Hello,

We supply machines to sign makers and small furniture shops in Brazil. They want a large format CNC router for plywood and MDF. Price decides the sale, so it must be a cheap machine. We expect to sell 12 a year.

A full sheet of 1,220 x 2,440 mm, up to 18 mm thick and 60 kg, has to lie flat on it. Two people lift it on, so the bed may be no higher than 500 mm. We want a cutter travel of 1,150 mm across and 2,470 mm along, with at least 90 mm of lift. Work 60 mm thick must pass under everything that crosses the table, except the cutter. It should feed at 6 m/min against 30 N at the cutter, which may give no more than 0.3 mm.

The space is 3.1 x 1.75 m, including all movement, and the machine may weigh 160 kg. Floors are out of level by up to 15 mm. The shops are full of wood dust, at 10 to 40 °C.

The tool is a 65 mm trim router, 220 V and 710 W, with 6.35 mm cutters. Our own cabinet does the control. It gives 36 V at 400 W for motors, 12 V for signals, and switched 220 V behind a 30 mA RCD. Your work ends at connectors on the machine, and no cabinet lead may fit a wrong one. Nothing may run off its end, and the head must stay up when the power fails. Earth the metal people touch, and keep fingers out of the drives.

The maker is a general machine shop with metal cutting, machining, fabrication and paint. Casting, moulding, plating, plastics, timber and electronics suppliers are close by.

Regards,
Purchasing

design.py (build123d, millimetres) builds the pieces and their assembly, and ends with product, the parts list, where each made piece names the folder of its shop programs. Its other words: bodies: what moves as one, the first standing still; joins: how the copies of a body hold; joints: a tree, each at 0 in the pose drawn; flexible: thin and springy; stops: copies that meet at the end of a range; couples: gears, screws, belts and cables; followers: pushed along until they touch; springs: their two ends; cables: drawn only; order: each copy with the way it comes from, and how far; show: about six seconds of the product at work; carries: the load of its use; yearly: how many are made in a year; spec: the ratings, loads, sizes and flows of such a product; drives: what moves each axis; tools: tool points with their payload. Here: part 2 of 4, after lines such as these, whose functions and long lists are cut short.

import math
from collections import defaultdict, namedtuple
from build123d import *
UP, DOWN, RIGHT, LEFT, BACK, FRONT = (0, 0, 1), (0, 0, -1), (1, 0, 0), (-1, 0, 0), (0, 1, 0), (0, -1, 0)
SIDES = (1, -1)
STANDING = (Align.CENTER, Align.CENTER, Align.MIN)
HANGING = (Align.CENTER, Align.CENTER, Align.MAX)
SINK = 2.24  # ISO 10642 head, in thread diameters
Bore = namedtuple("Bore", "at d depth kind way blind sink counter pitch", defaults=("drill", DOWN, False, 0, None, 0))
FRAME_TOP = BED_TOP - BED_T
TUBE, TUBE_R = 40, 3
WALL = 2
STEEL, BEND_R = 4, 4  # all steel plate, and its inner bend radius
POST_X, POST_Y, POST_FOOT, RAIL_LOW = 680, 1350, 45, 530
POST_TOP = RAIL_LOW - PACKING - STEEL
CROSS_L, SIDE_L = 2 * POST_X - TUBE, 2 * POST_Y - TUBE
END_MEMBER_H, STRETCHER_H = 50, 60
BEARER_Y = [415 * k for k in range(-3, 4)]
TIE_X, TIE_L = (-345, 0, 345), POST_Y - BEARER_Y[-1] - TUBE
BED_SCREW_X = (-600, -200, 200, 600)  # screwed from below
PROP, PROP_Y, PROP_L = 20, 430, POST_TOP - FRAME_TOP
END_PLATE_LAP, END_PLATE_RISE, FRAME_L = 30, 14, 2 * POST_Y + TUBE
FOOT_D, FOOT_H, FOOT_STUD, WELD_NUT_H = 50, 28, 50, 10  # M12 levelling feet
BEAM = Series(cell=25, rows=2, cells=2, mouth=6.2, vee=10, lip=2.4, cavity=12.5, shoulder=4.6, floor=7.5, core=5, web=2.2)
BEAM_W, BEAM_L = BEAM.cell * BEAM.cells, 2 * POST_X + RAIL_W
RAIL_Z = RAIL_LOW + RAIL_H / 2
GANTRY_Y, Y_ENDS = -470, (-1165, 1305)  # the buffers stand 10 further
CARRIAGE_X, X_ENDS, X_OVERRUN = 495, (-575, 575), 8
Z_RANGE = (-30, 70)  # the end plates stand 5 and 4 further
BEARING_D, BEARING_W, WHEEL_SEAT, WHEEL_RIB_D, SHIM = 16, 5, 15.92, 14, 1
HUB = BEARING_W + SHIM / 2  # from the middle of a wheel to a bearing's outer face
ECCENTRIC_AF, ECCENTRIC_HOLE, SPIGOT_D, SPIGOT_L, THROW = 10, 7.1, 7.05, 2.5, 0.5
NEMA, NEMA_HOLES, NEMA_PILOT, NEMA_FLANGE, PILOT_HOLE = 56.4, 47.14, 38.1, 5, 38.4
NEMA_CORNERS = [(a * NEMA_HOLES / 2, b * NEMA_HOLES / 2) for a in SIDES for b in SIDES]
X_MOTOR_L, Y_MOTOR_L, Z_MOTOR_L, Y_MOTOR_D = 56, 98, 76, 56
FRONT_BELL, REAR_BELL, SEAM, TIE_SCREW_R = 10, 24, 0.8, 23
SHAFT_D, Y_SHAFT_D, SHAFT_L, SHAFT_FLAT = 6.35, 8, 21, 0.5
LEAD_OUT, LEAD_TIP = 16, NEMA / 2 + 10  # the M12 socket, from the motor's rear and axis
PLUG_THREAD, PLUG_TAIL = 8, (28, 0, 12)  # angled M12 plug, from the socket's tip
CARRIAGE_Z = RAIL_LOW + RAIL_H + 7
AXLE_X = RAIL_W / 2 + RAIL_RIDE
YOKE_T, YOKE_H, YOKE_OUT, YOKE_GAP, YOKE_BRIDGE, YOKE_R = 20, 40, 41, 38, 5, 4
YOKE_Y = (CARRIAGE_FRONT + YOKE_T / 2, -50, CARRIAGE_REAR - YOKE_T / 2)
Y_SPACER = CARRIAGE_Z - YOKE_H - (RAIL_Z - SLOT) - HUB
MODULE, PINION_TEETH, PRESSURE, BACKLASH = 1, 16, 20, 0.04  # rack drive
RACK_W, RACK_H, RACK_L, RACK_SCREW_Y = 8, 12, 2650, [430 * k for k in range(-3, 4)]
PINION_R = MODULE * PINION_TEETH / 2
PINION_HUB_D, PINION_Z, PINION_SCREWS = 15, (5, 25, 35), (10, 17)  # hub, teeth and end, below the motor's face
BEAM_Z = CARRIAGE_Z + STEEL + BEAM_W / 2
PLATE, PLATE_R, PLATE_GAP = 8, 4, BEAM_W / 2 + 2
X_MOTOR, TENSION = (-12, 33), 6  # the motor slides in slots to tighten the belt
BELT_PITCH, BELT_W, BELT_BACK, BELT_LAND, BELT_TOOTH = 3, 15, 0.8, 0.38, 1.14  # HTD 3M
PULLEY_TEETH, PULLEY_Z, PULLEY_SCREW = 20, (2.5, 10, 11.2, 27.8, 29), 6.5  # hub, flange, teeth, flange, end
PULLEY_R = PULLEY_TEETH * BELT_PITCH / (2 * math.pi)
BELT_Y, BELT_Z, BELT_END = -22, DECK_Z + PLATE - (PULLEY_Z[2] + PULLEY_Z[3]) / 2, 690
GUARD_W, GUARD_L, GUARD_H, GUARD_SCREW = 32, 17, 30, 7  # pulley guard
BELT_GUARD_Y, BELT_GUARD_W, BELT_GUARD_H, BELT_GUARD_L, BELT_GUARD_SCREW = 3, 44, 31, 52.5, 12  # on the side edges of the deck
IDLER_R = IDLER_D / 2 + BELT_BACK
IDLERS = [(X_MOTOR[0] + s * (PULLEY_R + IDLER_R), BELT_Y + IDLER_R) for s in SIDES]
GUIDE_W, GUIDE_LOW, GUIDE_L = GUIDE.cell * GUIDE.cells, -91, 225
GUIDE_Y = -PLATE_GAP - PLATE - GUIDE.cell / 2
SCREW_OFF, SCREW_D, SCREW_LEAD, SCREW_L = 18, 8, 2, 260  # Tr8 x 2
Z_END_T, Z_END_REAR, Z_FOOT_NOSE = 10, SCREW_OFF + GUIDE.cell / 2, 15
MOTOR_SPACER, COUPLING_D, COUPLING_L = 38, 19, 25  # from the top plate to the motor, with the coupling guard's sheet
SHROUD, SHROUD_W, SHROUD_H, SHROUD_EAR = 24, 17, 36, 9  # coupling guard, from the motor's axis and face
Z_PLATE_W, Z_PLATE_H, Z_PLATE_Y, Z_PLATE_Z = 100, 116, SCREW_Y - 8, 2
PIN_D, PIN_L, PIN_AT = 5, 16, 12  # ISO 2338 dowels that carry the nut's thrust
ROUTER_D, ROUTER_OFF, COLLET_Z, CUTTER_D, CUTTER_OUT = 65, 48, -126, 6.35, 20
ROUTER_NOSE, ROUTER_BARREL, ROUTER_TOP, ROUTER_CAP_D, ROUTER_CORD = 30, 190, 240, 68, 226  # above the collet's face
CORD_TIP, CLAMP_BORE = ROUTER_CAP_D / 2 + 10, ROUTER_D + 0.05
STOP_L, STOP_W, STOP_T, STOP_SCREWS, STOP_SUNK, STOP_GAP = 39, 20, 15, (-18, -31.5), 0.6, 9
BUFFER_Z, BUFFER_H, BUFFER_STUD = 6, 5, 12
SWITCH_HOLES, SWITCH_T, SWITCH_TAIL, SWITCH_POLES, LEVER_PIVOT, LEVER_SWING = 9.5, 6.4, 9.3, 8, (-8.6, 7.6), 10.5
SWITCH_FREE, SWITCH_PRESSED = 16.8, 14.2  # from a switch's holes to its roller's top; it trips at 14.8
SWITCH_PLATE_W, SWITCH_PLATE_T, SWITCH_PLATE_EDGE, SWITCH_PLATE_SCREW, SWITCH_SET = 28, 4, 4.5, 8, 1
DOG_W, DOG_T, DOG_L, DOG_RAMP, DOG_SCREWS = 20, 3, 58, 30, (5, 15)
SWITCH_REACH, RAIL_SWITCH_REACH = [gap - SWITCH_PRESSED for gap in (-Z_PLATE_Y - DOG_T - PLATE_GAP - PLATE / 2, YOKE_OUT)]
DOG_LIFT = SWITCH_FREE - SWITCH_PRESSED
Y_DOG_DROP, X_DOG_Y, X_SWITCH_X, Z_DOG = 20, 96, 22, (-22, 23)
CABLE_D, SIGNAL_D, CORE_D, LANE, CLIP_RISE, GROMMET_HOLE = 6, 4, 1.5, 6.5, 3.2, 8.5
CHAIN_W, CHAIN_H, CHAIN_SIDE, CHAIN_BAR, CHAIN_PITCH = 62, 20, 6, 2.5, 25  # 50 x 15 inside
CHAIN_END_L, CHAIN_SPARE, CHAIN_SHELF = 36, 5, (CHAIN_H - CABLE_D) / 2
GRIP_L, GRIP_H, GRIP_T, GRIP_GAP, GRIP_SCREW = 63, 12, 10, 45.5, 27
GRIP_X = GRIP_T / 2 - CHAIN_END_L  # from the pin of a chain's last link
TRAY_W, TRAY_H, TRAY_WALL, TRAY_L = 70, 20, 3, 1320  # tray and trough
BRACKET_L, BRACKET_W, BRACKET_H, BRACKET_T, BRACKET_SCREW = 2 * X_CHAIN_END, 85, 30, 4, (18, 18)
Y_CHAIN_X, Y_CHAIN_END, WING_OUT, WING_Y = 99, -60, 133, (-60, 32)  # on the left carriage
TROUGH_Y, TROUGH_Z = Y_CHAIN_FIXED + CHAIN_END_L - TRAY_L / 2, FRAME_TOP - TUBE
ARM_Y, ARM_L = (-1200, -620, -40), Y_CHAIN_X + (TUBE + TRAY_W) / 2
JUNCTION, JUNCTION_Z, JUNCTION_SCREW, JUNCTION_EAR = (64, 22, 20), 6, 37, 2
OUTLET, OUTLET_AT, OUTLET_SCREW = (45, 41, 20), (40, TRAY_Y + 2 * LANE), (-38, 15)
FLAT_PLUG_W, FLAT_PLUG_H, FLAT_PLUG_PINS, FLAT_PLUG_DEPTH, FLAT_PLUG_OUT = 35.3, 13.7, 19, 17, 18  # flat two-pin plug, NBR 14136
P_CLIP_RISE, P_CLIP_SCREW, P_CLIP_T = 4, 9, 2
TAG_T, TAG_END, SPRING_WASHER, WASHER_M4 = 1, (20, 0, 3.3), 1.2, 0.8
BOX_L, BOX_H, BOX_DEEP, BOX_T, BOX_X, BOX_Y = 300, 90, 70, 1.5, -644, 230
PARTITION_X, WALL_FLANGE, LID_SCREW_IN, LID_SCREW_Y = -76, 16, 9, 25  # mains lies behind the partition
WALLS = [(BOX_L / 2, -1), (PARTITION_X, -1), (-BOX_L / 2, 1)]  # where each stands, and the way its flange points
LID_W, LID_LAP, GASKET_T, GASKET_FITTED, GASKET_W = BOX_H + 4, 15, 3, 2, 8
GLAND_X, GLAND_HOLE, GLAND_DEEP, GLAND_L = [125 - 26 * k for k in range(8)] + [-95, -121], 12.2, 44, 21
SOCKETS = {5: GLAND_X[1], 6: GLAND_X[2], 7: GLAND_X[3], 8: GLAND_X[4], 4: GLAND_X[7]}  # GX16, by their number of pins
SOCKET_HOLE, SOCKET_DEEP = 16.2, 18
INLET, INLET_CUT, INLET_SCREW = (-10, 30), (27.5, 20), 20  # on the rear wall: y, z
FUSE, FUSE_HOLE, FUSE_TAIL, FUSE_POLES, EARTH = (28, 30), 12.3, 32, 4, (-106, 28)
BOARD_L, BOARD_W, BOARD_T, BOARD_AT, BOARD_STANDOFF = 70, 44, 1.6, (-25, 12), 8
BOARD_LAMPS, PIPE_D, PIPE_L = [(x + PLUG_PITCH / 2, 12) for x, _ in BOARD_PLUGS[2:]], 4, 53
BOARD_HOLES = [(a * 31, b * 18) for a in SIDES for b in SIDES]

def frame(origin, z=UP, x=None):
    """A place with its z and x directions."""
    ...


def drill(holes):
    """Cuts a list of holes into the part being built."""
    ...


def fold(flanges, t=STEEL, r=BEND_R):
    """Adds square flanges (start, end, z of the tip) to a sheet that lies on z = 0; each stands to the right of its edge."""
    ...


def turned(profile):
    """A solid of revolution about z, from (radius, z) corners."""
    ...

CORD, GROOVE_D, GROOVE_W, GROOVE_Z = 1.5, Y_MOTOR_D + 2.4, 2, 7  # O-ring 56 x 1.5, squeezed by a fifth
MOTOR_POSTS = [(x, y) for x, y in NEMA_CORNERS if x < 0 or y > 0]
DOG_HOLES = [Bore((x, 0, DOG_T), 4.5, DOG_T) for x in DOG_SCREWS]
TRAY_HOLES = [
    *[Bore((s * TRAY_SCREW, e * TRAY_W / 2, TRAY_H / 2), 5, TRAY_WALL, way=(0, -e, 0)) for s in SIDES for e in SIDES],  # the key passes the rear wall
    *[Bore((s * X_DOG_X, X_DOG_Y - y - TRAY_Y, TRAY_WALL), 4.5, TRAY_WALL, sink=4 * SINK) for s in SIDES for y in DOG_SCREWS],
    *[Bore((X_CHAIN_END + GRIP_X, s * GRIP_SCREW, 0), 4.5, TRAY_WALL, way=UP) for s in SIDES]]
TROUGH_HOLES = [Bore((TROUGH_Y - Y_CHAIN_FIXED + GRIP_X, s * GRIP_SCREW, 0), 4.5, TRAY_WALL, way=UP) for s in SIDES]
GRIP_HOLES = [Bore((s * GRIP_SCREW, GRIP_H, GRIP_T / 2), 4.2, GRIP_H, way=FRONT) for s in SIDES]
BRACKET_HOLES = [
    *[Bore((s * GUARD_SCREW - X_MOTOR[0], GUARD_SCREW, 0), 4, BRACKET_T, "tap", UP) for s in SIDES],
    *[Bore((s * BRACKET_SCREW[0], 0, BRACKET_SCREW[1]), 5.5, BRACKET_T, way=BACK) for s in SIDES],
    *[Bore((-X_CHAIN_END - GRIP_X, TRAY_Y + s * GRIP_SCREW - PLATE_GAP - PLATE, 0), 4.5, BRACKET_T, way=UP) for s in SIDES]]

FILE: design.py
def make_trip_dog():
    """A strip along x; a switch's roller runs up either bevel and on across the top."""
    crest = DOG_W / 2 - DOG_LIFT / math.tan(math.radians(DOG_RAMP))
    half = [(DOG_W / 2, 0), (DOG_W / 2, DOG_T - DOG_LIFT), (crest, DOG_T)]
    with BuildPart() as part:
        with BuildSketch(Plane.YZ):
            Polygon(*half, *[(-y, z) for y, z in half[::-1]], align=None)
        extrude(amount=DOG_L)
        drill(DOG_HOLES)
    return part.part


def channel(holes):
    with BuildPart() as part:
        Box(TRAY_L, TRAY_W, TRAY_H, align=STANDING)
        with Locations((0, 0, TRAY_WALL)):
            Box(TRAY_L, TRAY_W - 2 * TRAY_WALL, TRAY_H, align=STANDING, mode=Mode.SUBTRACT)
        drill(holes)
    return part.part


def make_cable_tray():
    return channel(TRAY_HOLES)


def make_chain_trough():
    return channel(TROUGH_HOLES)


def make_cable_bracket():
    """Carries the moving end of the X chain, and the pulley guard."""
    corner = (Align.CENTER, Align.MIN, Align.MIN)
    with BuildPart() as part:
        Box(BRACKET_L, BRACKET_W, BRACKET_T, align=corner)
        Box(BRACKET_L, BRACKET_T, BRACKET_H, align=corner)
        drill(BRACKET_HOLES)
    return part.part


def cable_clamp_sketch():
    with BuildSketch() as plan:
        Rectangle(GRIP_L, GRIP_H, align=(Align.CENTER, Align.MIN))
        fillet(plan.vertices().group_by(Axis.Y)[-1], 1)
        RectangleRounded(GRIP_GAP, 2 * 0.9 * CABLE_D, 2.5, mode=Mode.SUBTRACT)  # squeezes the sheaths by a tenth
    return plan.sketch


def make_cable_clamp():
    with BuildPart() as part:
        extrude(cable_clamp_sketch(), amount=GRIP_T)
        drill(GRIP_HOLES)
    return part.part


def long_flanges(half, tip):
    """Along the upper and lower edge of the box or its lid."""
    return [((s * BOX_L / 2, s * half), (-s * BOX_L / 2, s * half), tip) for s in SIDES]


BOX_BACK, WALL_HALF, WALL_FLAT = BOX_H - 4 * BOX_T, BOX_H / 2 - BOX_T, BOX_DEEP - 2 * BOX_T
BOX_FLANGES, LID_FLANGES = long_flanges(BOX_BACK / 2, BOX_DEEP), long_flanges(LID_W / 2, -LID_LAP)
WALL_FLANGES = [((WALL_HALF, WALL_FLAT), (-WALL_HALF, WALL_FLAT), WALL_FLANGE)]
BOX_HOLES = [
    *[Bore((x, -BOX_H / 2, GLAND_DEEP), GLAND_HOLE, BOX_T, way=BACK) for x in GLAND_X],
    *[Bore((x, -BOX_H / 2, SOCKET_DEEP), SOCKET_HOLE, BOX_T, way=BACK) for x in SOCKETS.values()]]
STANDOFF_HOLES = [Bore((BOARD_AT[0] + x, BOARD_AT[1] + y, 0), 4.2, BOX_T, "ream", UP) for x, y in BOARD_HOLES]
WALL_HOLES = [Bore((s * LID_SCREW_Y, BOX_DEEP, LID_SCREW_IN), 2.7, BOX_T, way=FRONT) for s in SIDES]
LID_SCREWS = [(x + way * LID_SCREW_IN, s * LID_SCREW_Y) for x, way in WALLS for s in SIDES]


def connector_box_sketch():
    with BuildSketch() as panel:
        Rectangle(BOX_L, BOX_BACK)
        with Locations(EARTH):
            Circle(4.5 / 2, mode=Mode.SUBTRACT)
    return panel.sketch


def sheet(sketch, flanges, holes=()):
    with BuildPart() as part:
        extrude(sketch, amount=BOX_T)
        fold(flanges, BOX_T, BOX_T)
        drill(holes)
    return part.part


def make_connector_box():
    """A channel; its two end walls and the partition are seam-welded in."""
    return sheet(connector_box_sketch(), BOX_FLANGES, BOX_HOLES + STANDOFF_HOLES)


def box_wall_sketch(inlet=False):
    with BuildSketch() as plan:
        with Locations((0, BOX_T)):
            Rectangle(2 * WALL_HALF, WALL_FLAT - BOX_T, align=(Align.CENTER, Align.MIN))
        fillet(plan.vertices().group_by(Axis.Y)[0], BOX_T)
        if inlet:
            with Locations(INLET):  # IEC 60320 C14
                RectangleRounded(*INLET_CUT, 1.5, mode=Mode.SUBTRACT)
                with GridLocations(2 * INLET_SCREW, 0, 2, 1):
                    Circle(3.4 / 2, mode=Mode.SUBTRACT)
            with Locations(FUSE):
                Circle(FUSE_HOLE / 2, mode=Mode.SUBTRACT)
    return plan.sketch


def make_box_wall():
    return sheet(box_wall_sketch(), WALL_FLANGES, WALL_HOLES)


def make_inlet_wall():
    return sheet(box_wall_sketch(inlet=True), WALL_FLANGES, WALL_HOLES)


def box_lid_sketch():
    with BuildSketch() as plan:
        Rectangle(BOX_L, LID_W)
        with Locations(*LID_SCREWS):
            Circle(4 / 2, mode=Mode.SUBTRACT)
        with Locations(BOARD_AT), Locations(*BOARD_LAMPS):  # light pipes of the limit and home lamps
            Circle((PIPE_D + 0.4) / 2, mode=Mode.SUBTRACT)
    return plan.sketch


def make_box_lid():
    return sheet(box_lid_sketch(), LID_FLANGES)


def lid_gasket_sketch():
    rooms = ((WALL_FLANGE - BOX_L / 2, PARTITION_X - WALL_FLANGE), (PARTITION_X, BOX_L / 2 - WALL_FLANGE))
    with BuildSketch() as plan:
        Rectangle(BOX_L, LID_W)
        for start, end in rooms:
            with Locations(((start + end) / 2, 0)):
                RectangleRounded(end - start, LID_W - 2 * GASKET_W, 3, mode=Mode.SUBTRACT)
        with Locations(*LID_SCREWS):
            Circle(4 / 2, mode=Mode.SUBTRACT)
    return plan.sketch


def make_lid_gasket():
    with BuildPart() as part:
        extrude(lid_gasket_sketch(), amount=GASKET_T)
    return part.part


GUARD_BACK = [(s * (GUARD_W / 2 - 2 * BOX_T), y) for s, y in ((-1, GUARD_H), (-1, 2 * BOX_T), (1, 2 * BOX_T), (1, GUARD_H))]
GUARD_FLANGES = [(GUARD_BACK[k], GUARD_BACK[k + 1], GUARD_L) for k in (0, 2, 1)]
GUARD_HOLES = [Bore((s * GUARD_SCREW, 0, GUARD_L - GUARD_SCREW), 4.5, BOX_T, way=BACK) for s in SIDES]


def pulley_guard_sketch():
    with BuildSketch() as plan:
        Polygon(*GUARD_BACK, align=None)
    return plan.sketch


def make_pulley_guard():
    """Back, sides and floor; the back plate and the motor deck close it."""
    return sheet(pulley_guard_sketch(), GUARD_FLANGES, GUARD_HOLES)


def belt_guard_sketch():
    with BuildSketch() as plan:
        with Locations((0, (PLATE / 2 - BELT_GUARD_H) / 2)):
            Rectangle(BELT_GUARD_W, BELT_GUARD_H + PLATE / 2)
        with GridLocations(2 * BELT_GUARD_SCREW, 0, 2, 1):
            Circle(4.5 / 2, mode=Mode.SUBTRACT)
    return plan.sketch


def make_belt_guard():
    """Closes one end of the room between the X carriage's plates, behind the belt, and half of its floor."""
    half = BELT_GUARD_W / 2
    return sheet(belt_guard_sketch(), [((-half, -BELT_GUARD_H), (half, -BELT_GUARD_H), BELT_GUARD_L)])


# The flanges fill the gaps between the motor's three spacers, and meet at the corner that has none.
SHROUD_FLANGES = [((SHROUD_W, SHROUD), (-SHROUD_W, SHROUD), SHROUD_H), ((-SHROUD, SHROUD_W), (-SHROUD, -SHROUD_W), SHROUD_H),
                  ((-SHROUD_W, -SHROUD), (SHROUD, -SHROUD), SHROUD_H), ((SHROUD, -SHROUD), (SHROUD, SHROUD_W), SHROUD_H)]


def coupling_guard_sketch():
    with BuildSketch() as plan:
        Rectangle(2 * SHROUD, 2 * SHROUD)
        with Locations(*MOTOR_POSTS):
            Rectangle(SHROUD_EAR, SHROUD_EAR)
        with Locations(*MOTOR_POSTS):
            Circle(5.5 / 2, mode=Mode.SUBTRACT)
        Circle(PILOT_HOLE / 2, mode=Mode.SUBTRACT)
    return plan.sketch


def make_coupling_guard():
    """Clamped between the Z motor and its spacers; the coupling's set screws and their key pass its front."""
    foot = GUIDE_L + 2 * Z_END_T + MOTOR_SPACER - (SCREW_L + 1 - COUPLING_L / 2)  # of the coupling, below the motor's face
    return sheet(coupling_guard_sketch(), SHROUD_FLANGES,
                 [Bore((0, SHROUD + 2 * BOX_T, foot - z), 5.5, BOX_T, way=FRONT) for z in COUPLING_SCREWS])


def make_limit_board():
    with BuildPart() as part:
        Box(BOARD_L, BOARD_W, BOARD_T, align=STANDING)
        with Locations(*BOARD_HOLES):
            Hole(3.2 / 2)
    return part.part


# ================================================================ Bought parts
KEY = {2: 1.5, 3: 2, 4: 2.5, 5: 3, 6: 4, 8: 5}
NUT_AF = {3: 5.5, 4: 7, 5: 8, 12: 18}


def hexagon(across_flats, low, high, mode=Mode.ADD):
    with BuildSketch(Plane.XY.offset(low)) as plan:
        RegularPolygon(across_flats / 2, 6, major_radius=False)
    extrude(plan.sketch, amount=high - low, mode=mode)


def make_screw(standard, d, length):
    r = d / 2
    cap = {2: 1.9, 3: 2.75, 4: 3.5, 5: 4.25}.get(d, r)
    dome = {6: 5.25, 8: 7}.get(d, 0.95 * d)
    head = {"ISO4762": [(r, 0), (cap, 0), (cap, 0.9 * d), (cap - 0.08 * d, d), (0, d)],
            "ISO7380": [(r, 0), (dome, 0), (dome, 0.08 * d), (0.9 * dome, 0.22 * d), (0.7 * dome, 0.41 * d), (0.43 * dome, 0.55 * d), (0, 0.55 * d)],
            "ISO10642": [(r, r - SINK * r), (SINK * r, 0), (0, 0)],
            "TAPPING": [(r, 0), (dome, 0), (dome, 0.48 * d), (0.67 * dome, 0.83 * d), (0, 0.83 * d)]}.get(standard, [(r, 0), (0, 0)])
    point = [(0.1 * d, -length), (r, 0.8 * d - length)] if standard == "TAPPING" else [(0.38 * d, -length), (r, 0.12 * d - length)]
    top = head[-1][1]
    with BuildPart() as part:
        add(turned([(0, -length), *point, *head]))
        if standard == "ISO4017":
            hexagon(NUT_AF[d], 0, 0.7 * d)
        elif standard == "TAPPING":
            with Locations(Location((0, 0, top)), Location((0, 0, top), (0, 0, 90))):
                Box(0.9 * d, 0.2 * d, 0.45 * d, align=HANGING, mode=Mode.SUBTRACT)
        else:
            hexagon({"ISO4026": r, "ISO4762": 0.8 * d}.get(standard, KEY[d]), top - 0.45 * d, top, Mode.SUBTRACT)
    return part.part


def make_nut(d, height, across_flats=None, collar=0):
    across_flats = across_flats or NUT_AF[d]
    with BuildPart() as part:
        hexagon(across_flats, 0, height)
        if collar:
            with Locations((0, 0, height)):
                Cone(0.47 * across_flats, 0.4 * across_flats, collar, align=STANDING)
        Hole(d / 2)
    return part.part


def make_ring(bore, outside, height):
    with BuildPart() as part:
        Cylinder(outside / 2, height, align=STANDING)
        Hole(bore / 2)
    return part.part


def race(r, width):
    """The line along which a bearing's balls meet its inner ring."""
    return [(r, 0.7 * width), (r - 0.4, width / 2), (r, 0.3 * width)]


def make_inner_ring(bore, outside, width=BEARING_W):
    return turned([(bore / 2, 0), (bore / 2, width), (outside / 2, width), *race(outside / 2, width), (outside / 2, 0)])


def make_outer_ring(inside, seal, outside, width=BEARING_W):
    """A bearing's outer ring with its balls and sunken seals."""
    a, b, c, sunk = inside / 2, seal / 2, outside / 2, 0.3
    return turned([(a, sunk), (b, sunk), (b, 0), (c, 0), (c, width), (b, width), (b, width - sunk), (a, width - sunk), *race(a, width)])


def make_stepper(length, shaft, round_body=False):
    """The flange's face lies on z = 0 with the body below; the socket points toward +x."""
    with BuildPart() as part:
        with BuildSketch() as section:
            if round_body:
                Circle(Y_MOTOR_D / 2)
            else:
                Rectangle(NEMA, NEMA)
                with GridLocations(NEMA, NEMA, 2, 2):
                    RectangleRounded(19, 19, 4.8, mode=Mode.SUBTRACT)
        extrude(amount=-length)
        chamfer(part.edges().group_by(Axis.Z)[0], 0.6)
        with BuildSketch(Plane.XY.offset(-FRONT_BELL), Plane.XY.offset(REAR_BELL - length)):  # seams between the end bells and the stack
            Circle(NEMA)
            add(section.sketch.scale(1 - SEAM / NEMA), mode=Mode.SUBTRACT)
        extrude(amount=SEAM, mode=Mode.SUBTRACT)
        with BuildSketch(Plane.XY.offset(-length)):  # sunken heads of the tie screws
            with PolarLocations(TIE_SCREW_R, 4, start_angle=45):
                Circle(3.2)
                Circle(2.7, mode=Mode.SUBTRACT)
                RegularPolygon(1.2, 6)
        extrude(amount=1.5, mode=Mode.SUBTRACT)
        with BuildSketch():
            RectangleRounded(NEMA, NEMA, 4)
            with Locations(*NEMA_CORNERS):
                Circle(5.1 / 2, mode=Mode.SUBTRACT)
        extrude(amount=-NEMA_FLANGE)
        Cylinder(NEMA_PILOT / 2, 1.6, align=STANDING)
        with Locations(frame((0, 0, LEAD_OUT - length), RIGHT)):
            Cylinder(12 / 2, LEAD_TIP, align=STANDING)
        Cylinder(shaft / 2 + 0.05, 40, mode=Mode.SUBTRACT)
    return part.part


def make_motor_plug():
    """Its nut screws onto a socket that ends at z = 0; the cable leaves toward +x."""
    with BuildPart() as part:
        add(turned([(0, 0), (6, 0), (6, -PLUG_THREAD), (7.5, -PLUG_THREAD), (7.5, 4), (6.5, 4), (6.5, 17.5), (5, 19), (0, 19)]))
        with Locations(frame(PLUG_TAIL, LEFT)):
            Cylinder(5, PLUG_TAIL[0], align=STANDING)
    return part.part


def make_stepper_shaft(d, length=SHAFT_L):
    """Its flat faces -x."""
    with BuildPart() as part:
        with Locations((0, 0, length)):
            Cylinder(d / 2, length + 19.9, align=HANGING)
        chamfer(part.edges().sort_by(Axis.Z)[-1], 0.4)
        with Locations((-d / 2, 0, length)):
            Box(2 * SHAFT_FLAT, d, length - 4, align=HANGING, mode=Mode.SUBTRACT)
    return part.part


def make_pinion():
    pressure = math.radians(PRESSURE)
    base, root, tip = PINION_R * math.cos(pressure), PINION_R - 1.25 * MODULE, PINION_R + MODULE

    def flank(radius):
        roll = math.acos(min(base / radius, 1))
        half = (math.pi * MODULE / 2 - BACKLASH) / (2 * PINION_R) + math.tan(pressure) - pressure - math.tan(roll) + roll
        return radius, half

    tooth = [flank(r) for r in (root, *[base + (tip - base) * k / 6 for k in range(7)])]
    tooth = [(r, -a) for r, a in tooth] + tooth[::-1]
    step = 2 * math.pi / PINION_TEETH
    with BuildPart() as part:
        with BuildSketch(Plane.XY.offset(PINION_Z[1])):
            Polygon(*[(r * math.cos(a + k * step), r * math.sin(a + k * step)) for k in range(PINION_TEETH) for r, a in tooth], align=None)
        extrude(amount=PINION_Z[2] - PINION_Z[1])
        with Locations((0, 0, PINION_Z[0])):
            Cylinder(PINION_HUB_D / 2, PINION_Z[1] - PINION_Z[0], align=STANDING)
        drill([Bore((0, 0, PINION_Z[2]), Y_SHAFT_D, PINION_Z[2]), *[Bore((0, 0, z), 4, PINION_HUB_D, "tap", LEFT) for z in PINION_SCREWS]])
    return part.part


def make_rack():
    """Lies along y with its back on x = 0."""
    pitch, slope, root = math.pi * MODULE, math.tan(math.radians(PRESSURE)), RACK_H - 2.25 * MODULE
    foot, crest, count = pitch / 4 + 1.25 * MODULE * slope, pitch / 4 - MODULE * slope, int(RACK_L / 2 / pitch - 0.5)
    teeth = [(x, k * pitch + y) for k in range(-count, count + 1) for x, y in ((root, -foot), (RACK_H, -crest), (RACK_H, crest), (root, foot))]
    outline = [(0, -RACK_L / 2), (root, -RACK_L / 2), *teeth, (root, RACK_L / 2), (0, RACK_L / 2)]
    with BuildPart() as part:
        extrude(Face(Wire.make_polygon([(x, y, -RACK_W / 2) for x, y in outline])), amount=RACK_W, dir=UP)
        with Locations(*[frame((0, y, 0), RIGHT) for y in RACK_SCREW_Y]):
            Cylinder(2, 6.5, align=STANDING, mode=Mode.SUBTRACT)
    return part.part


def make_pulley():
    rim = PULLEY_R - BELT_LAND
    with BuildPart() as part:
        with BuildSketch(Plane.XY.offset(PULLEY_Z[2])):
            Circle(rim)
            with PolarLocations(rim, PULLEY_TEETH):
                Polygon((0.1, -1.1), (0.1, 1.1), (-1.28, 0.55), (-1.28, -0.55), align=None, mode=Mode.SUBTRACT)
        extrude(amount=PULLEY_Z[3] - PULLEY_Z[2])
        for d, k in ((14, 0), (23, 1), (23, 3)):  # hub and flanges
            with Locations((0, 0, PULLEY_Z[k])):
                Cylinder(d / 2, PULLEY_Z[k + 1] - PULLEY_Z[k], align=STANDING)
        drill([Bore((0, 0, PULLEY_Z[4]), SHAFT_D, PULLEY_Z[4]), Bore((0, 0, PULLEY_SCREW), 3, 8, "tap", LEFT)])
    return part.part


TOOTH = ((-0.95, -BELT_LAND), (-0.5, -BELT_LAND - BELT_TOOTH), (0.5, -BELT_LAND - BELT_TOOTH), (0.95, -BELT_LAND))


def make_belt():
    """The run from upright to upright, with its pitch line on x."""
    teeth = [(x + u, h) for x in range(BELT_PITCH - BELT_END, BELT_END, BELT_PITCH) for u, h in TOOTH]
    outline = [(-BELT_END, BELT_BACK), (-BELT_END, -BELT_LAND), *teeth, (BELT_END, -BELT_LAND), (BELT_END, BELT_BACK)]
    with BuildPart() as part:
        extrude(Face(Wire.make_polygon([(x, y, 0) for x, y in outline])), amount=BELT_W, dir=UP)
    return part.part


def make_belt_loop():
    """The bight of the same belt round the idlers and the pulley; it travels with the carriage."""
    idler_y = IDLERS[0][1]
    wrap = PULLEY_R * math.pi / 2
    strand = wrap + X_MOTOR[1] - idler_y
    loop = strand + IDLER_R * math.radians(75)

    def point(s, h):
        """s along the loop from the pulley's crown, h from the pitch line toward the belt's back."""
        if abs(s) <= wrap:
            x, y = (PULLEY_R + h) * math.sin(abs(s) / PULLEY_R), X_MOTOR[1] + (PULLEY_R + h) * math.cos(s / PULLEY_R)
        elif abs(s) <= strand:
            x, y = PULLEY_R + h, X_MOTOR[1] - (abs(s) - wrap)
        else:
            turn = (abs(s) - strand) / IDLER_R
            x, y = PULLEY_R + IDLER_R - (IDLER_R - h) * math.cos(turn), idler_y - (IDLER_R - h) * math.sin(turn)
        return X_MOTOR[0] + math.copysign(x, s), y

    count = int((loop - 1) / BELT_PITCH)
    with BuildPart() as part:
        with BuildLine() as outline:
            Polyline(point(-loop, BELT_BACK), *[point(k * BELT_PITCH + u, h) for k in range(-count, count + 1) for u, h in TOOTH], point(loop, BELT_BACK))
            for a, b in ((-loop, -strand), (-wrap, wrap), (strand, loop)):
                ThreePointArc(*[point(s, BELT_BACK) for s in (a, (a + b) / 2, b)])
            for s in SIDES:
                Line(point(s * wrap, BELT_BACK), point(s * strand, BELT_BACK))
        extrude(Face(outline.wire()), amount=BELT_W, dir=UP)
        split(bisect_by=Plane(origin=(0, BELT_Y + BELT_BACK, 0), z_dir=BACK))
    return part.part


def make_lead_screw():
    with BuildPart() as part:
        Cylinder(SCREW_D / 2, SCREW_L, align=STANDING)
        chamfer(part.edges().filter_by(GeomType.CIRCLE), 0.8)
    return part.part


COUPLING_SCREWS = (4, COUPLING_L - 4)


def make_coupling():
    with BuildPart() as part:
        Cylinder(COUPLING_D / 2, COUPLING_L, align=STANDING)
        chamfer(part.edges().filter_by(GeomType.CIRCLE), 0.5)
        with Locations(*[Location((s * 8, 0, COUPLING_L / 2 + z)) for s, z in ((1, -3), (-1, -1), (1, 1), (-1, 3))]):  # flexure slits
            Box(COUPLING_D, COUPLING_D, 0.5, mode=Mode.SUBTRACT)
        drill([Bore((0, 0, 0), SCREW_D, COUPLING_L / 2, way=UP), Bore((0, 0, 0), SHAFT_D, COUPLING_L, way=UP),
               *[Bore((0, 0, z), 4, COUPLING_D, "tap", LEFT) for z in COUPLING_SCREWS]])
    return part.part


LOCK_W, LOCK_H, LOCK_Z = 44, 16, 72  # the router's shaft lock


def make_router_barrel():
    r = ROUTER_D / 2
    with BuildPart() as part:
        add(turned([(6.05, ROUTER_NOSE), (20, ROUTER_NOSE), (23, ROUTER_NOSE + 3), (r - 1, ROUTER_NOSE + 24), (r, ROUTER_NOSE + 30),
                    (r, ROUTER_BARREL), (0, ROUTER_BARREL), (0, ROUTER_NOSE + 40), (6.05, ROUTER_NOSE + 40)]))
        with BuildSketch(Plane.XY.offset(ROUTER_NOSE)):  # outlets of the cooling air
            with PolarLocations(15, 8):
                SlotOverall(8, 4, rotation=90)
        extrude(amount=4, mode=Mode.SUBTRACT)
        with Locations((0, -r, LOCK_Z)):
            Box(LOCK_W, 24, LOCK_H, mode=Mode.SUBTRACT)
    return part.part


def make_router_lock():
    with BuildPart() as part:
        with BuildSketch(Plane.XY.offset(LOCK_Z)):
            Circle(ROUTER_D / 2 - 0.5)
            with Locations((0, -ROUTER_D / 2)):
                Rectangle(LOCK_W, 24, mode=Mode.INTERSECT)
        extrude(amount=LOCK_H / 2, both=True)
    return part.part


def make_router_top():
    r = ROUTER_CAP_D / 2
    with BuildPart() as part:
        with Locations((0, 0, ROUTER_BARREL)):
            Cylinder(r, ROUTER_TOP - ROUTER_BARREL, align=STANDING)
        fillet(part.edges().sort_by(Axis.Z)[-1], 6)
        with Locations(frame((0, 0, ROUTER_BARREL + 14), RIGHT)):  # brush caps
            Cylinder(8, ROUTER_CAP_D + 8)
        with Locations(frame((0, 0, ROUTER_CORD), RIGHT)):  # cord sleeve
            Cylinder(7, CORD_TIP, align=STANDING)
        with Locations((0, -r, ROUTER_BARREL + 26)):  # switch
            Box(14, 6, 20)
        with Locations(*[(x, 0, ROUTER_TOP) for x in range(-18, 19, 6)]):  # air inlets
            Box(2.5, 34, 3, align=HANGING, mode=Mode.SUBTRACT)
    return part.part


def make_router_spindle():
    with BuildPart() as part:
        Cylinder(6, ROUTER_NOSE + 39.9, align=STANDING)
        Cone(6, 8.5, 3, align=STANDING)
        hexagon(17, 3, 16)  # collet nut
        Cylinder(CUTTER_D / 2, 26, align=STANDING, mode=Mode.SUBTRACT)  # the collet, drawn shut on the shank
    return part.part


def make_cutter():
    """Two straight flutes; the origin is at the collet's face."""
    with BuildPart() as part:
        with Locations((0, 0, -CUTTER_OUT)):
            Cylinder(CUTTER_D / 2, CUTTER_OUT + 25, align=STANDING)
        with BuildSketch(Plane.XY.offset(-CUTTER_OUT)):
            with PolarLocations(0.8, 2):
                Polygon((0, 0), (3, 0.6), (3, 4), (-1, 4), align=None)
        extrude(amount=CUTTER_OUT - 3, mode=Mode.SUBTRACT)
    return part.part


def make_levelling_foot():
    with BuildPart() as part:
        add(turned([(0, 0), (FOOT_D / 2, 0), (FOOT_D / 2, 4), (13, 12), (11, 15), (5, 15), (5, FOOT_H - 7), (6, FOOT_H - 7),
                    (6, FOOT_H + FOOT_STUD - 1), (5, FOOT_H + FOOT_STUD), (0, FOOT_H + FOOT_STUD)]))
        hexagon(17, FOOT_H - 7, FOOT_H)
    return part.part


HAMMER_8, HAMMER_6 = (16, 7.8, 4.2, 1.8, 1.6), (10, 5.8, 3.1, 1, 1.3)


def make_hammer_nut(d, length, width, thick, bevel, neck):
    """Its shoulders lie on z = 0, and the slot runs along x."""
    with BuildPart() as part:
        Box(width, length, thick, align=HANGING)
        chamfer(part.edges().filter_by(Axis.X).group_by(Axis.Z)[0], bevel)
        Box(width, width, neck, align=STANDING)
        Hole(d / 2)
    return part.part


def make_stop_screw():
    return turned([(0, -BUFFER_STUD), (1.6, -BUFFER_STUD), (2, 0.4 - BUFFER_STUD), (2, 0), (5, 0), (5, 2), (4.6, BUFFER_H), (0, BUFFER_H)])


def make_light_pipe():
    """Its head lies on z = 0."""
    return turned([(0, -PIPE_L), (PIPE_D / 2, -PIPE_L), (PIPE_D / 2, 0), (3.5, 0), (3.5, 1), (0, 1)])


def make_dowel():
    with BuildPart() as part:
        Cylinder(PIN_D / 2, PIN_L, align=STANDING)
        chamfer(part.edges().filter_by(GeomType.CIRCLE), PIN_D / 10)
    return part.part


def make_o_ring():
    with BuildPart() as part:
        Torus((Y_MOTOR_D + CORD) / 2, CORD / 2)
    return part.part


def make_limit_switch():
    """Lies about z = 0, between its holes, with the roller toward +y."""
    with BuildPart() as part:
        with Locations((0, 2.2)):
            Box(19.8, 10.2, SWITCH_T)
        with GridLocations(SWITCH_HOLES, 0, 2, 1):
            Hole(2.35 / 2)
        with Locations(*[(x, -2.9) for x in (-SWITCH_POLES, 0.8, SWITCH_POLES)]):  # terminals
            Box(0.5, SWITCH_TAIL - 2.9, 3.2, align=(Align.CENTER, Align.MAX, Align.CENTER))
    return part.part


def make_switch_lever():
    x, y = LEVER_PIVOT
    with BuildPart() as part:
        with BuildSketch():
            Polygon((x, y - 0.15), (7.3, 11), (7.3, 13), (5.3, 13), (5.3, 10.9), (x, y + 0.2), align=None)
            with Locations(LEVER_PIVOT):
                Circle(0.28)
            with Locations((6.3, SWITCH_FREE - 2.4)):  # roller
                Circle(2.4)
        extrude(amount=1.8, both=True)
    return part.part


def make_socket(pins):
    """GX16; the flange bears on the panel's back at z = 0. From six pins on, one stands in the middle."""
    with BuildPart() as part:
        add(turned([(0, -7.5), (8, -7.5), (8, -2.5), (9.5, -2.5), (9.5, 0), (8, 0), (8, 11.1), (7.6, 11.5), (6.6, 11.5), (6.6, 1), (0, 1)]))
        with BuildSketch(Plane.XY.offset(-SOCKET_TAIL)):
            with PolarLocations(3.8, pins if pins < 6 else pins - 1, start_angle=45):
                Circle(0.75 if pins < 6 else 0.5)
            if pins >= 6:
                Circle(0.5)
        extrude(amount=21.5)
        with Locations((0, 6.6, 1)):  # key
            Box(2.2, 1.2, 11, align=STANDING, mode=Mode.SUBTRACT)
    return part.part


INLET_POLES, INLET_EARTH, INLET_TAIL, SOCKET_TAIL = [(-7, -2), (7, -2)], (0, 2), 24, 12


def make_inlet():
    with BuildPart() as part:
        with BuildSketch():
            RectangleRounded(31, 24, 2)
            SlotOverall(50, 10)
        extrude(amount=3)
        with BuildSketch():
            RectangleRounded(INLET_CUT[0] - 0.4, INLET_CUT[1] - 0.4, 2)
        extrude(amount=-16)
        with BuildSketch(Plane.XY.offset(3)) as mouth:
            Rectangle(24.5, 16.5)
            chamfer(mouth.vertices().group_by(Axis.Y)[-1], 4.5)
        extrude(amount=-17, mode=Mode.SUBTRACT)
        with Locations(*[(*p, -INLET_TAIL) for p in (*INLET_POLES, INLET_EARTH)]):
            Box(2, 4, INLET_TAIL - 1, align=STANDING)
        drill([Bore((s * INLET_SCREW, 0, 3), 3.4, 3, sink=3 * SINK) for s in SIDES])
    return part.part


def make_fuse_holder():
    with BuildPart() as part:
        add(turned([(0, 6 - FUSE_TAIL), (5, 6 - FUSE_TAIL), (5, -10), (6, -10), (6, 0), (7.5, 0), (7.5, 3), (6, 3), (5.5, 10), (0, 10)]))
        with Locations(*[(s * FUSE_POLES, 0, -FUSE_TAIL) for s in SIDES]):
            Box(0.5, 3, 6, align=STANDING)
    return part.part


def make_gland():
    with BuildPart() as part:
        add(turned([(0, -7), (6, -7), (6, 7), (8, 7), (8, 17), (6, GLAND_L), (0, GLAND_L)]))
        hexagon(15, 0, 5)
        Hole(CABLE_D / 2)
    return part.part


def make_grommet():
    bore, neck, rim, lip = CABLE_D / 2 + 0.1, GROMMET_HOLE / 2, 5.5, 1.5
    return turned([(bore, -lip), (rim, -lip), (rim, 0), (neck, 0), (neck, STEEL), (rim, STEEL), (rim, STEEL + lip), (bore, STEEL + lip)])


def make_ring_terminal():
    with BuildPart() as part:
        Cylinder(4.5, TAG_T, align=STANDING)
        Box(10, 5, TAG_T, align=(Align.MIN, Align.CENTER, Align.MIN))
        Hole(4.3 / 2)
        with Locations(frame(TAG_END, LEFT)):
            Cylinder(3.2, 12, align=STANDING)
    return part.part


def make_p_clip():
    """Its screw stands at the origin; the cable runs along x, toward -y of it."""
    with BuildPart() as part:
        with BuildSketch(Plane.YZ):
            with Locations((-P_CLIP_SCREW, 0)):
                Rectangle(P_CLIP_SCREW + 5, P_CLIP_T, align=Align.MIN)
            with Locations((-P_CLIP_SCREW, P_CLIP_RISE)):
                Circle(P_CLIP_RISE)
                Circle(CABLE_D / 2, mode=Mode.SUBTRACT)
        extrude(amount=5, both=True)
        Hole(4.3 / 2)
    return part.part


def make_chain_end():
    """The links leave toward +x; the cables are clamped on the shelf behind."""
    behind = (Align.MAX, Align.CENTER, Align.MIN)
    with BuildPart() as part:
        Box(CHAIN_END_L, CHAIN_W, CHAIN_SHELF, align=behind)
        with GridLocations(0, CHAIN_W - CHAIN_SIDE, 1, 2):
            Box(CHAIN_H, CHAIN_SIDE, CHAIN_H, align=behind)
        with Locations(*[(GRIP_X, s * GRIP_SCREW) for s in SIDES]):
            Hole(4.5 / 2)
    return part.part


def make_chain_bight(radius):
    """The links of a drag chain that lie in its bend, about the y axis and toward +x."""
    links = round(math.pi * radius / CHAIN_PITCH)
    with BuildPart() as part:
        with BuildSketch(Plane.XZ):
            Circle(radius + CHAIN_H / 2)
            Circle(radius - CHAIN_H / 2, mode=Mode.SUBTRACT)
        extrude(amount=CHAIN_W / 2, both=True)
        Box(3 * radius, CHAIN_W - 2 * CHAIN_SIDE, 3 * radius, mode=Mode.SUBTRACT)
        split(bisect_by=Plane.YZ)
        with BuildSketch(Plane.XZ):  # cross bars
            for s in SIDES:
                with PolarLocations(radius + s * (CHAIN_H - CHAIN_BAR) / 2, links, 90 / links - 90, 180):
                    Rectangle(0.7 * CHAIN_BAR, 0.4 * CHAIN_PITCH)
        extrude(amount=CHAIN_W / 2 - CHAIN_SIDE, both=True)
    return part.part

def make_junction_box():
    with BuildPart() as part:
        Box(*JUNCTION, align=STANDING)
        fillet(part.edges().filter_by(Axis.Z), 2)
        with BuildSketch():
            SlotCenterToCenter(2 * JUNCTION_SCREW, 10)
            with GridLocations(2 * JUNCTION_SCREW, 0, 2, 1):
                Circle(4.5 / 2, mode=Mode.SUBTRACT)
        extrude(amount=JUNCTION_EAR)
    return part.part


def flat_plug_section(play=0):
    with BuildSketch(Plane.YZ) as section, Locations((0, OUTLET[2] / 2)):
        Rectangle(FLAT_PLUG_W + play, FLAT_PLUG_H + play)
        chamfer(section.vertices(), 4.6)
    return section.sketch


def make_router_outlet():
    """Its mouth lies on x = 0 and faces +x."""
    with BuildPart() as part:
        Box(*OUTLET, align=(Align.MAX, Align.CENTER, Align.MIN))
        fillet(part.edges().filter_by(Axis.X), 1.5)
        extrude(flat_plug_section(0.4), amount=-FLAT_PLUG_DEPTH, mode=Mode.SUBTRACT)
        drill([Bore((-FLAT_PLUG_DEPTH, s * FLAT_PLUG_PINS / 2, OUTLET[2] / 2), 4, 20, way=LEFT) for s in SIDES])
        drill([Bore((OUTLET_SCREW[0], s * OUTLET_SCREW[1], 0), 4.5, OUTLET[2], way=UP) for s in SIDES])
    return part.part


def make_router_plug():
    with BuildPart() as part:
        for length in (-FLAT_PLUG_DEPTH, FLAT_PLUG_OUT):
            extrude(flat_plug_section(), amount=length)
        with Locations(*[frame((-FLAT_PLUG_DEPTH, s * FLAT_PLUG_PINS / 2, OUTLET[2] / 2), LEFT) for s in SIDES]):
            Cylinder(4 / 2, 19, align=STANDING)
    return part.part


def make_cable_clip():
    """Sticks on at z = 0; the cable runs along x."""
    with BuildPart() as part:
        Box(16, 16, 1, align=STANDING)
        Box(8, 7, 6.5, align=STANDING)
        with Locations(frame((0, 0, CLIP_RISE), RIGHT)):
            Hole(2.1)
        with Locations((0, 0, 4)):
            Box(8, 3, 3, align=STANDING, mode=Mode.SUBTRACT)
    return part.part


# ================================================================ Layout: places, bodies, joints and the order of assembly
places, bodies = defaultdict(list), defaultdict(list, table=[])
joins, couples, followers, springs, stops = [], [], [], [], []
GANTRY = Vector(0, GANTRY_Y, BEAM_Z)
CARRIAGE = GANTRY + (CARRIAGE_X, 0, 0)
SLIDE = CARRIAGE + (0, Z_PLATE_Y, Z_PLATE_Z)
COLLET = CARRIAGE + (0, Z_PLATE_Y - PLATE - ROUTER_OFF, COLLET_Z)
BOX = frame((BOX_X, BOX_Y, FRAME_TOP - TUBE - BOX_H / 2), LEFT, FRONT)  # under the left side member, its lid outward
BOX_WALLS = [BOX * frame((x, 0, 0), (way, 0, 0), (0, way, 0)) for x, way in WALLS]
HAND, END = {1: "right", -1: "left"}, {1: "rear", -1: "front"}
SOCKET_PIECES = {pins: "Socket" if pins == 4 else f"Motor socket {pins}" for pins in SOCKETS}
joints = [
    {"name": "y", "type": "slide", "on": "table", "moves": "gantry", "at": GANTRY, "axis": BACK, "range": [y - GANTRY_Y for y in Y_ENDS]},
    {"name": "x", "type": "slide", "on": "gantry", "moves": "carriage", "at": CARRIAGE, "axis": RIGHT, "range": [x - CARRIAGE_X for x in X_ENDS]},
    {"name": "z", "type": "slide", "on": "carriage", "moves": "slide", "at": CARRIAGE + (0, GUIDE_Y, Z_PLATE_Z), "axis": UP, "range": Z_RANGE}]
FLIP = Rot(180, 0, 0)


def put(piece, at, body):
    """Places one more copy of a piece on a body, and gives its name."""
    places[piece].append(at)
    bodies[body].append(f"{piece}-{len(places[piece])}")
    return bodies[body][-1]


def step(copies, way=None, travel=30):
    copies = [copies] if isinstance(copies, str) else copies
    return {"put": copies, "from": way, "travel": travel} if way is not None else {"put": copies}


def group(name, steps, way, travel):
    """Built aside, then brought in as one."""
    return [{"group": name, "steps": steps}, step("@" + name, way, travel)]


def normal(at):
    return Plane(at).z_dir


def fit(piece, spots, body, travel=30):
    """A step that brings copies in along their own z."""
    spots = spots if isinstance(spots, list) else [spots]
    return step([put(piece, at, body) for at in spots], normal(spots[0]), travel)


def hinge(name, on, at, **more):
    joints.append({"name": name, "type": "hinge", "on": on, "moves": name, "at": at.position, "axis": normal(at), **more})


def wheel(piece, name, at, body):
    """A wheel or idler with two bearings and the shim between them; gives its copy and the steps that build it."""
    rim = put(piece, at, name)
    hinge(name, body, at)
    steps = [step(rim)]
    for side in (at, at * FLIP):
        seat = side * Pos(0, 0, SHIM / 2)
        rings = [put("625 outer ring", seat, name), put("625 inner ring", seat, body)]
        joins.append([rings[0], rim, "press"])
        steps.append(step(rings, normal(side), 15))
    steps.insert(2, fit("Wheel shim", at * FLIP * Pos(0, 0, -SHIM / 2), body, 15))
    return rim, group(name, steps, -normal(at), 80)


def v_wheel(piece, name, at, body, joint, track):
    rim, steps = wheel(piece, name, at, body)
    couples.append({"follows": name, "drive": joint, "between": [rim, track], "friction": True})
    return steps


switches, tags, plugs, chains = {}, {}, {}, {}
Chain = namedtuple("Chain", "fixed bight moving radius")  # the first three are a body and a place on it


def earth_tags(at, body, **turns):
    """Ring terminals, each turned its own way, under a spring washer; gives the steps and the top of the stack."""
    steps = []
    for name, turn in turns.items():
        tags[name] = body, at * Rot(0, 0, turn)
        steps.append(fit("Earth terminal", tags[name][1], body, 70))
        at = at * Pos(0, 0, TAG_T)
    return steps + [fit("Spring washer M4", at, body, 70)], at * Pos(0, 0, SPRING_WASHER)


def earth_screw(at, body, **turns):
    steps, top = earth_tags(at, body, **turns)
    return steps + [fit("Button screw M4x8", top, body)]


def limit_switch(name, at, body, dog, hand, reach=SWITCH_REACH):
    """A switch on its plate; at lies between the plate's screws with y toward the dog, and the roller lies toward hand * x."""
    seat = at * Pos(0, reach, SWITCH_PLATE_T + SWITCH_T / 2)
    case = seat * Rot(0, 90 - 90 * hand, 0)
    lever = put("Switch lever", case, name)
    hinge(name, body, case * Pos(LEVER_PIVOT) * FLIP, range=[0, LEVER_SWING])
    followers.append({"joint": name, "between": [lever, dog], "toward": -1})
    switches[name] = body, seat * Pos(0, -SWITCH_TAIL, 0)
    screws = [at * Pos(s * SWITCH_PLATE_SCREW, 0, SWITCH_PLATE_T) for s in SIDES]
    return [*group(name, [step(put("Switch plate", at, body)), step([put("Limit switch", case, body), lever], normal(at), 10),
                          fit("Cap screw M2x10", [seat * Pos(s * SWITCH_HOLES / 2, 0, SWITCH_T / 2) for s in SIDES], body, 12)], normal(at), 20),
            fit("Washer M4", screws, body, 15), fit("Button screw M4x12", [spot * Pos(0, 0, WASHER_M4) for spot in screws], body, 15)]


def end_stop(at, body):
    """A stop on a slot of the beam; the y of at points to the carriage."""
    toward, nut = Plane(at).y_dir, at * frame((0, 0, BUFFER_Z), BACK)
    return [step([put("Hammer nut 6", at * Pos(0, y, -BEAM.lip) * Rot(0, 0, 90), body) for y in STOP_SCREWS], -toward, 70),
            fit("Stop block", at, body),
            fit("Countersunk screw M5x20", [at * Pos(0, y, STOP_T - STOP_SUNK) for y in STOP_SCREWS], body),
            *group(f"stop {len(places['Stop block'])}", [step(put("Stop screw", nut * Pos(0, 0, STOP_GAP - BUFFER_H), body)),
                                                         step(put("Thin nut M4", nut, body), -toward, 15)], toward, 15)]


def motor_plug(name, motor, length, body, tail):
    at = frame((motor * Pos(LEAD_TIP, 0, LEAD_OUT - length)).position, Plane(motor).x_dir, tail)
    plugs[name] = body, at
    return fit("Motor plug", at, body, 12)


def p_clip(at, body):
    return [fit("P-clip", at, body, 15), fit("Button screw M4x8", at * Pos(0, 0, P_CLIP_T), body, 15)]


def drag_chain(joint, fixed, moving):
    """The chain of an axis; the links leave both ends along their x, and the bight travels at half the axis's speed."""
    axis, way, (low, high) = joint["name"], Plane(fixed).x_dir, joint["range"]
    name, piece = f"{axis} bight", f"{axis.upper()} chain"
    centre = frame((fixed.position + moving.position) / 2 + way * ((high - low) / 4 + CHAIN_SPARE) + (0, 0, CHAIN_H / 2), UP, way)
    chain = chains[axis] = Chain((joint["on"], fixed), (name, centre), (joint["moves"], moving), (moving.position - fixed.position).Z / 2)
    bight, ends = put(f"{piece} bight", centre, name), [put(f"{piece} end", at, body) for body, at in (chain.fixed, chain.moving)]
    joints.append(joint | {"name": name, "moves": name, "at": centre.position, "range": [low / 2, high / 2], "slack": True})  # lies loose in its channel
    couples.append({"follows": name, "drive": axis, "ratio": 0.5, "cable": True})
    steps = [{"put": [bight, *ends], "in_place": "threaded"}]
    for body, at in (chain.fixed, chain.moving):
        shelf = at * Pos(GRIP_X, 0, CHAIN_SHELF)
        floor = TRAY_WALL if at is fixed else BRACKET_T
        steps += [step(put("Cable clamp", shelf * frame((-GRIP_T / 2, 0, 0), RIGHT), body), -way, 15),
                  fit("Cap screw M4x30", [at * frame((GRIP_X, s * GRIP_SCREW, -floor), DOWN) for s in SIDES], body, 35),
                  fit("Lock nut M4", [shelf * Pos(0, s * GRIP_SCREW, GRIP_H) for s in SIDES], body, 7.5 + BRACKET_T - floor)]
    return steps


def weld(piece, at, *onto, body="table"):
    copy = put(piece, at, body)
    joins.extend([copy, other, "weld"] for other in onto)  # MIG
    return copy


def welded_frame():
    level = FRAME_TOP - TUBE / 2
    posts = {(s, e): put("Post", Pos(s * POST_X, e * POST_Y, POST_FOOT), "table") for s in SIDES for e in SIDES}
    sides = {(s, z): weld("Side member", frame((s * POST_X, SIDE_L / 2, z), FRONT), posts[s, 1], posts[s, -1])
             for s in SIDES for z in (level, POST_FOOT + TUBE / 2)}
    ends = {e: weld("End member", frame((-CROSS_L / 2, e * POST_Y, FRAME_TOP - END_MEMBER_H / 2), RIGHT), posts[1, e], posts[-1, e]) for e in SIDES}
    stretchers = [weld("Stretcher", frame((-CROSS_L / 2, e * POST_Y, POST_FOOT + STRETCHER_H / 2), RIGHT), posts[1, e], posts[-1, e]) for e in SIDES]
    bearers = {y: weld("Bearer", frame((-CROSS_L / 2, y, level), RIGHT), sides[1, level], sides[-1, level]) for y in BEARER_Y}
    ties = [weld("Tie", frame((x, e * (POST_Y + BEARER_Y[-1]) / 2 + TIE_L / 2, level), FRONT), ends[e], bearers[e * BEARER_Y[-1]])
            for e in SIDES for x in TIE_X]
    steps = [step(posts[1, 1]), step([ends[1], stretchers[0]], LEFT), step(posts[-1, 1], LEFT), step(list(sides.values()), FRONT),
             step([posts[s, -1] for s in SIDES], FRONT), step([ends[-1], stretchers[1]], FRONT, 60), step(list(bearers.values()), UP, 60), step(ties, UP, 60)]
    for (s, e), post in posts.items():
        plate = weld("Foot plate", Pos(s * POST_X, e * POST_Y, POST_FOOT - STEEL), post)
        nut = weld("Weld nut M12", Pos(s * POST_X, e * POST_Y, POST_FOOT), plate)
        prop = weld("Rail prop", Pos(s * POST_X, e * PROP_Y, FRAME_TOP), sides[s, level])
        steps += [*group(f"foot of {post}", [step(plate), step(nut, UP)], DOWN, 20), step(prop, UP),
                  step(weld("Saddle", Pos(s * POST_X, e * PROP_Y, POST_TOP), prop), UP),
                  step(weld("Post cap", frame((s * POST_X, e * POST_Y, POST_TOP), UP, (e, 0, 0)), post), UP),
                  step(weld("Rail end plate", frame((s * POST_X, e * FRAME_L / 2, RAIL_Z), (0, e, 0), (-e, 0, 0)), post), (0, e, 0))]
    arms = [weld("Trough arm", frame((TUBE / 2 - POST_X, y, TROUGH_Z - PROP / 2), LEFT), sides[-1, level]) for y in ARM_Y]
    trough = weld("Chain trough", frame((-POST_X - Y_CHAIN_X, TROUGH_Y, TROUGH_Z), UP, FRONT), *arms)
    box = weld("Connector box", BOX, sides[-1, level])
    walls = [weld(piece, at, box) for piece, at in zip(("Box wall", "Box wall", "Inlet wall"), BOX_WALLS)]
    standoffs = [put("Standoff M3x8", BOX * Pos(hole.at), "table") for hole in STANDOFF_HOLES]
    joins.extend([copy, box, "press"] for copy in standoffs)
    return [*steps, step(arms, DOWN), step(trough, UP), *group("box", [step(box), step(standoffs, RIGHT), step(walls, LEFT, 80)], DOWN, 30)]


def feet():
    steps = []
    for k, (x, y) in enumerate((s * POST_X, e * POST_Y) for s in SIDES for e in SIDES):
        steps += group(f"levelling foot {k + 1}", [step(put("Levelling foot", Pos(x, y, 0), "table")),
                                                   fit("Nut M12", Pos(x, y, POST_FOOT - STEEL - 10.8), "table", 55)], DOWN, 45)
    return steps


def connector_box():
    def inside(x, y):
        return BOX_WALLS[-1] * Pos(x, y, BOX_T)

    def outside(x, y, z=0):
        return BOX_WALLS[-1] * Pos(x, y, -z) * Rot(0, 180, 0)

    def below(x, z):
        return BOX * frame((x, -BOX_H / 2, z), FRONT)

    def way_in(x):
        """Through the middle of its room, clear of the walls' flanges."""
        middle = (PARTITION_X + math.copysign(BOX_L / 2, x - PARTITION_X)) / 2
        return [(0, 0, 20), (0, x - middle, 0), (-90, 0, 0)]

    glands = [below(x, GLAND_DEEP) for x in GLAND_X]
    sockets = [put(SOCKET_PIECES[pins], below(x, SOCKET_DEEP) * Pos(0, 0, -BOX_T), "table") for pins, x in SOCKETS.items()]
    board = BOX * Pos(*BOARD_AT, BOARD_STANDOFF)
    terminals, earth_nut = earth_tags(BOX * Pos(*EARTH, BOX_T), "table", inlet=200, frame=270)
    cover = BOX * Pos(0, 0, BOX_DEEP + GASKET_FITTED)
    lid, gasket = put("Box lid", cover, "table"), put("Lid gasket", cover * Pos(0, 0, -GASKET_T), "table")
    pipes = [put("Light pipe", cover * Pos(*BOARD_AT, BOX_T) * Pos(p), "table") for p in BOARD_LAMPS]
    joins.extend([copy, lid, "glue"] for copy in (gasket, *pipes))  # the foam is self-adhesive; clear epoxy under the pipes' heads
    inlet_screws = [(INLET[0] + s * INLET_SCREW, INLET[1]) for s in SIDES]
    return [{"put": sockets, "path": [(0, 0, 20), (-90, 0, 0)]},
            fit("Socket nut", [below(x, SOCKET_DEEP) for x in SOCKETS.values()], "table"),
            fit("Button screw M4x10", BOX * frame((*EARTH, 0), DOWN), "table"), *terminals, fit("Nut M4", earth_nut, "table", 80),
            fit("Mains inlet", outside(*INLET), "table"),
            fit("Countersunk screw M3x10", [outside(*p, 3) for p in inlet_screws], "table"),
            fit("Nut M3", [inside(*p) for p in inlet_screws], "table"),
            fit("Fuse holder", outside(*FUSE), "table", 40),
            fit("Fuse nut", inside(*FUSE), "table", 40),
            fit("Gland", glands, "table"),
            *[{"put": [put("Gland nut", at * FLIP * Pos(0, 0, BOX_T), "table")], "path": way_in(x)} for x, at in zip(GLAND_X, glands)],
            fit("Limit board", board, "table", 80),
            fit("Cap screw M3x6", [board * Pos(*p, BOARD_T) for p in BOARD_HOLES], "table", 80),
            *group("lid", [step(lid), step(gasket, RIGHT), step(pipes, LEFT, 60)], LEFT, 60),
            fit("Tapping screw 3.5x9.5", [cover * Pos(*p, BOX_T) for p in LID_SCREWS], "table", 15)]


RUN_X, RUN_Z, DROP_Y = POST_X + TUBE / 2 + CLIP_RISE, FRAME_TOP - TUBE / 2, POST_Y + 8  # the fixed switch cables
CROSSING_Y = BEARER_Y[4] - TUBE / 2 - CLIP_RISE


def cable_clips():
    runs = [("Post-2", [frame((POST_X + TUBE / 2, -DROP_Y, 470), RIGHT, UP)]),
            ("Post-3", [frame((-POST_X - TUBE / 2, DROP_Y, 470), LEFT, UP)]),
            ("Post-4", [frame((-POST_X - TUBE / 2, -DROP_Y, 470), LEFT, UP)]),
            ("Side member-1", [frame((POST_X + TUBE / 2, y, RUN_Z), RIGHT) for y in range(-1250, 300, 500)]),
            ("Side member-3", [frame((-POST_X - TUBE / 2, y, RUN_Z), LEFT) for y in range(-1250, 1300, 500)]),
            ("Bearer-5", [frame((x, CROSSING_Y + CLIP_RISE, RUN_Z), FRONT) for x in (-550, 0, 550)])]
    steps = [fit("Cable clip", spots, "table") for _, spots in runs]
    joins.extend([clip, member, "glue"] for (member, _), fitted in zip(runs, steps) for clip in fitted["put"])
    return steps


def bed():
    return [fit("Bed", Pos(0, 0, FRAME_TOP), "table", 200),
            fit("Tapping screw 4.8x13", [frame((x, y, FRAME_TOP - WALL), DOWN) for x in BED_SCREW_X for y in BEARER_Y], "table", 60)]


def on_carriage(s, x, y, z):
    """A point of the right (s = 1) or left (s = -1) Y carriage."""
    return Vector(s * (POST_X + x), GANTRY_Y + y, CARRIAGE_Z + z)


def y_carriage(s, rail):
    """Gives the steps and the carriage's trip dog."""
    hand = HAND[s].capitalize()
    plate = put(f"{hand} carriage plate", Pos(on_carriage(s, 0, 0, 0)), "gantry")
    upright = weld(f"{hand} upright", frame(GANTRY + (s * (BEAM_L / 2 + STEEL), 0, 0), (-s, 0, 0), (0, -s, 0)), plate, body="gantry")
    steps = [step(plate), step(upright, UP), fit("Yoke", [frame(on_carriage(s, 0, y, 0), DOWN, (s, 0, 0)) for y in YOKE_Y], "gantry", 80)]
    axles = [(x, y, sleeve, throw) for x, sleeve, throw in ((-AXLE_X, "Y spacer", 0), (AXLE_X, "Y eccentric", THROW)) for y in YOKE_Y]
    for k, (x, y, sleeve, throw) in enumerate(axles):
        seat = frame(on_carriage(s, x, y, -YOKE_H - Y_SPACER), UP, BACK)
        axle, head = seat * Pos(throw, 0, -HUB), seat * Pos(throw, 0, Y_SPACER + YOKE_H + STEEL)
        steps += [step(put(sleeve, seat, "gantry"), DOWN, 40),
                  fit("Washer M5", head, "gantry"), fit("Cap screw M5x70", head * Pos(0, 0, SHIM), "gantry", 80),
                  *v_wheel("Rail wheel", f"{HAND[s]} wheel {k + 1}", axle, "gantry", "y", rail),
                  fit("Lock nut M5", axle * FLIP * Pos(0, 0, HUB), "gantry")]
    at = frame(on_carriage(s, YOKE_OUT + DOG_T, YOKE_Y[1], -Y_DOG_DROP), (-s, 0, 0), DOWN)
    dog = put("Trip dog", at, "gantry")
    return [*steps, step(dog, (s, 0, 0)), fit("Button screw M4x8", [at * Pos(x, 0, 0) * FLIP for x in DOG_SCREWS], "gantry")], dog
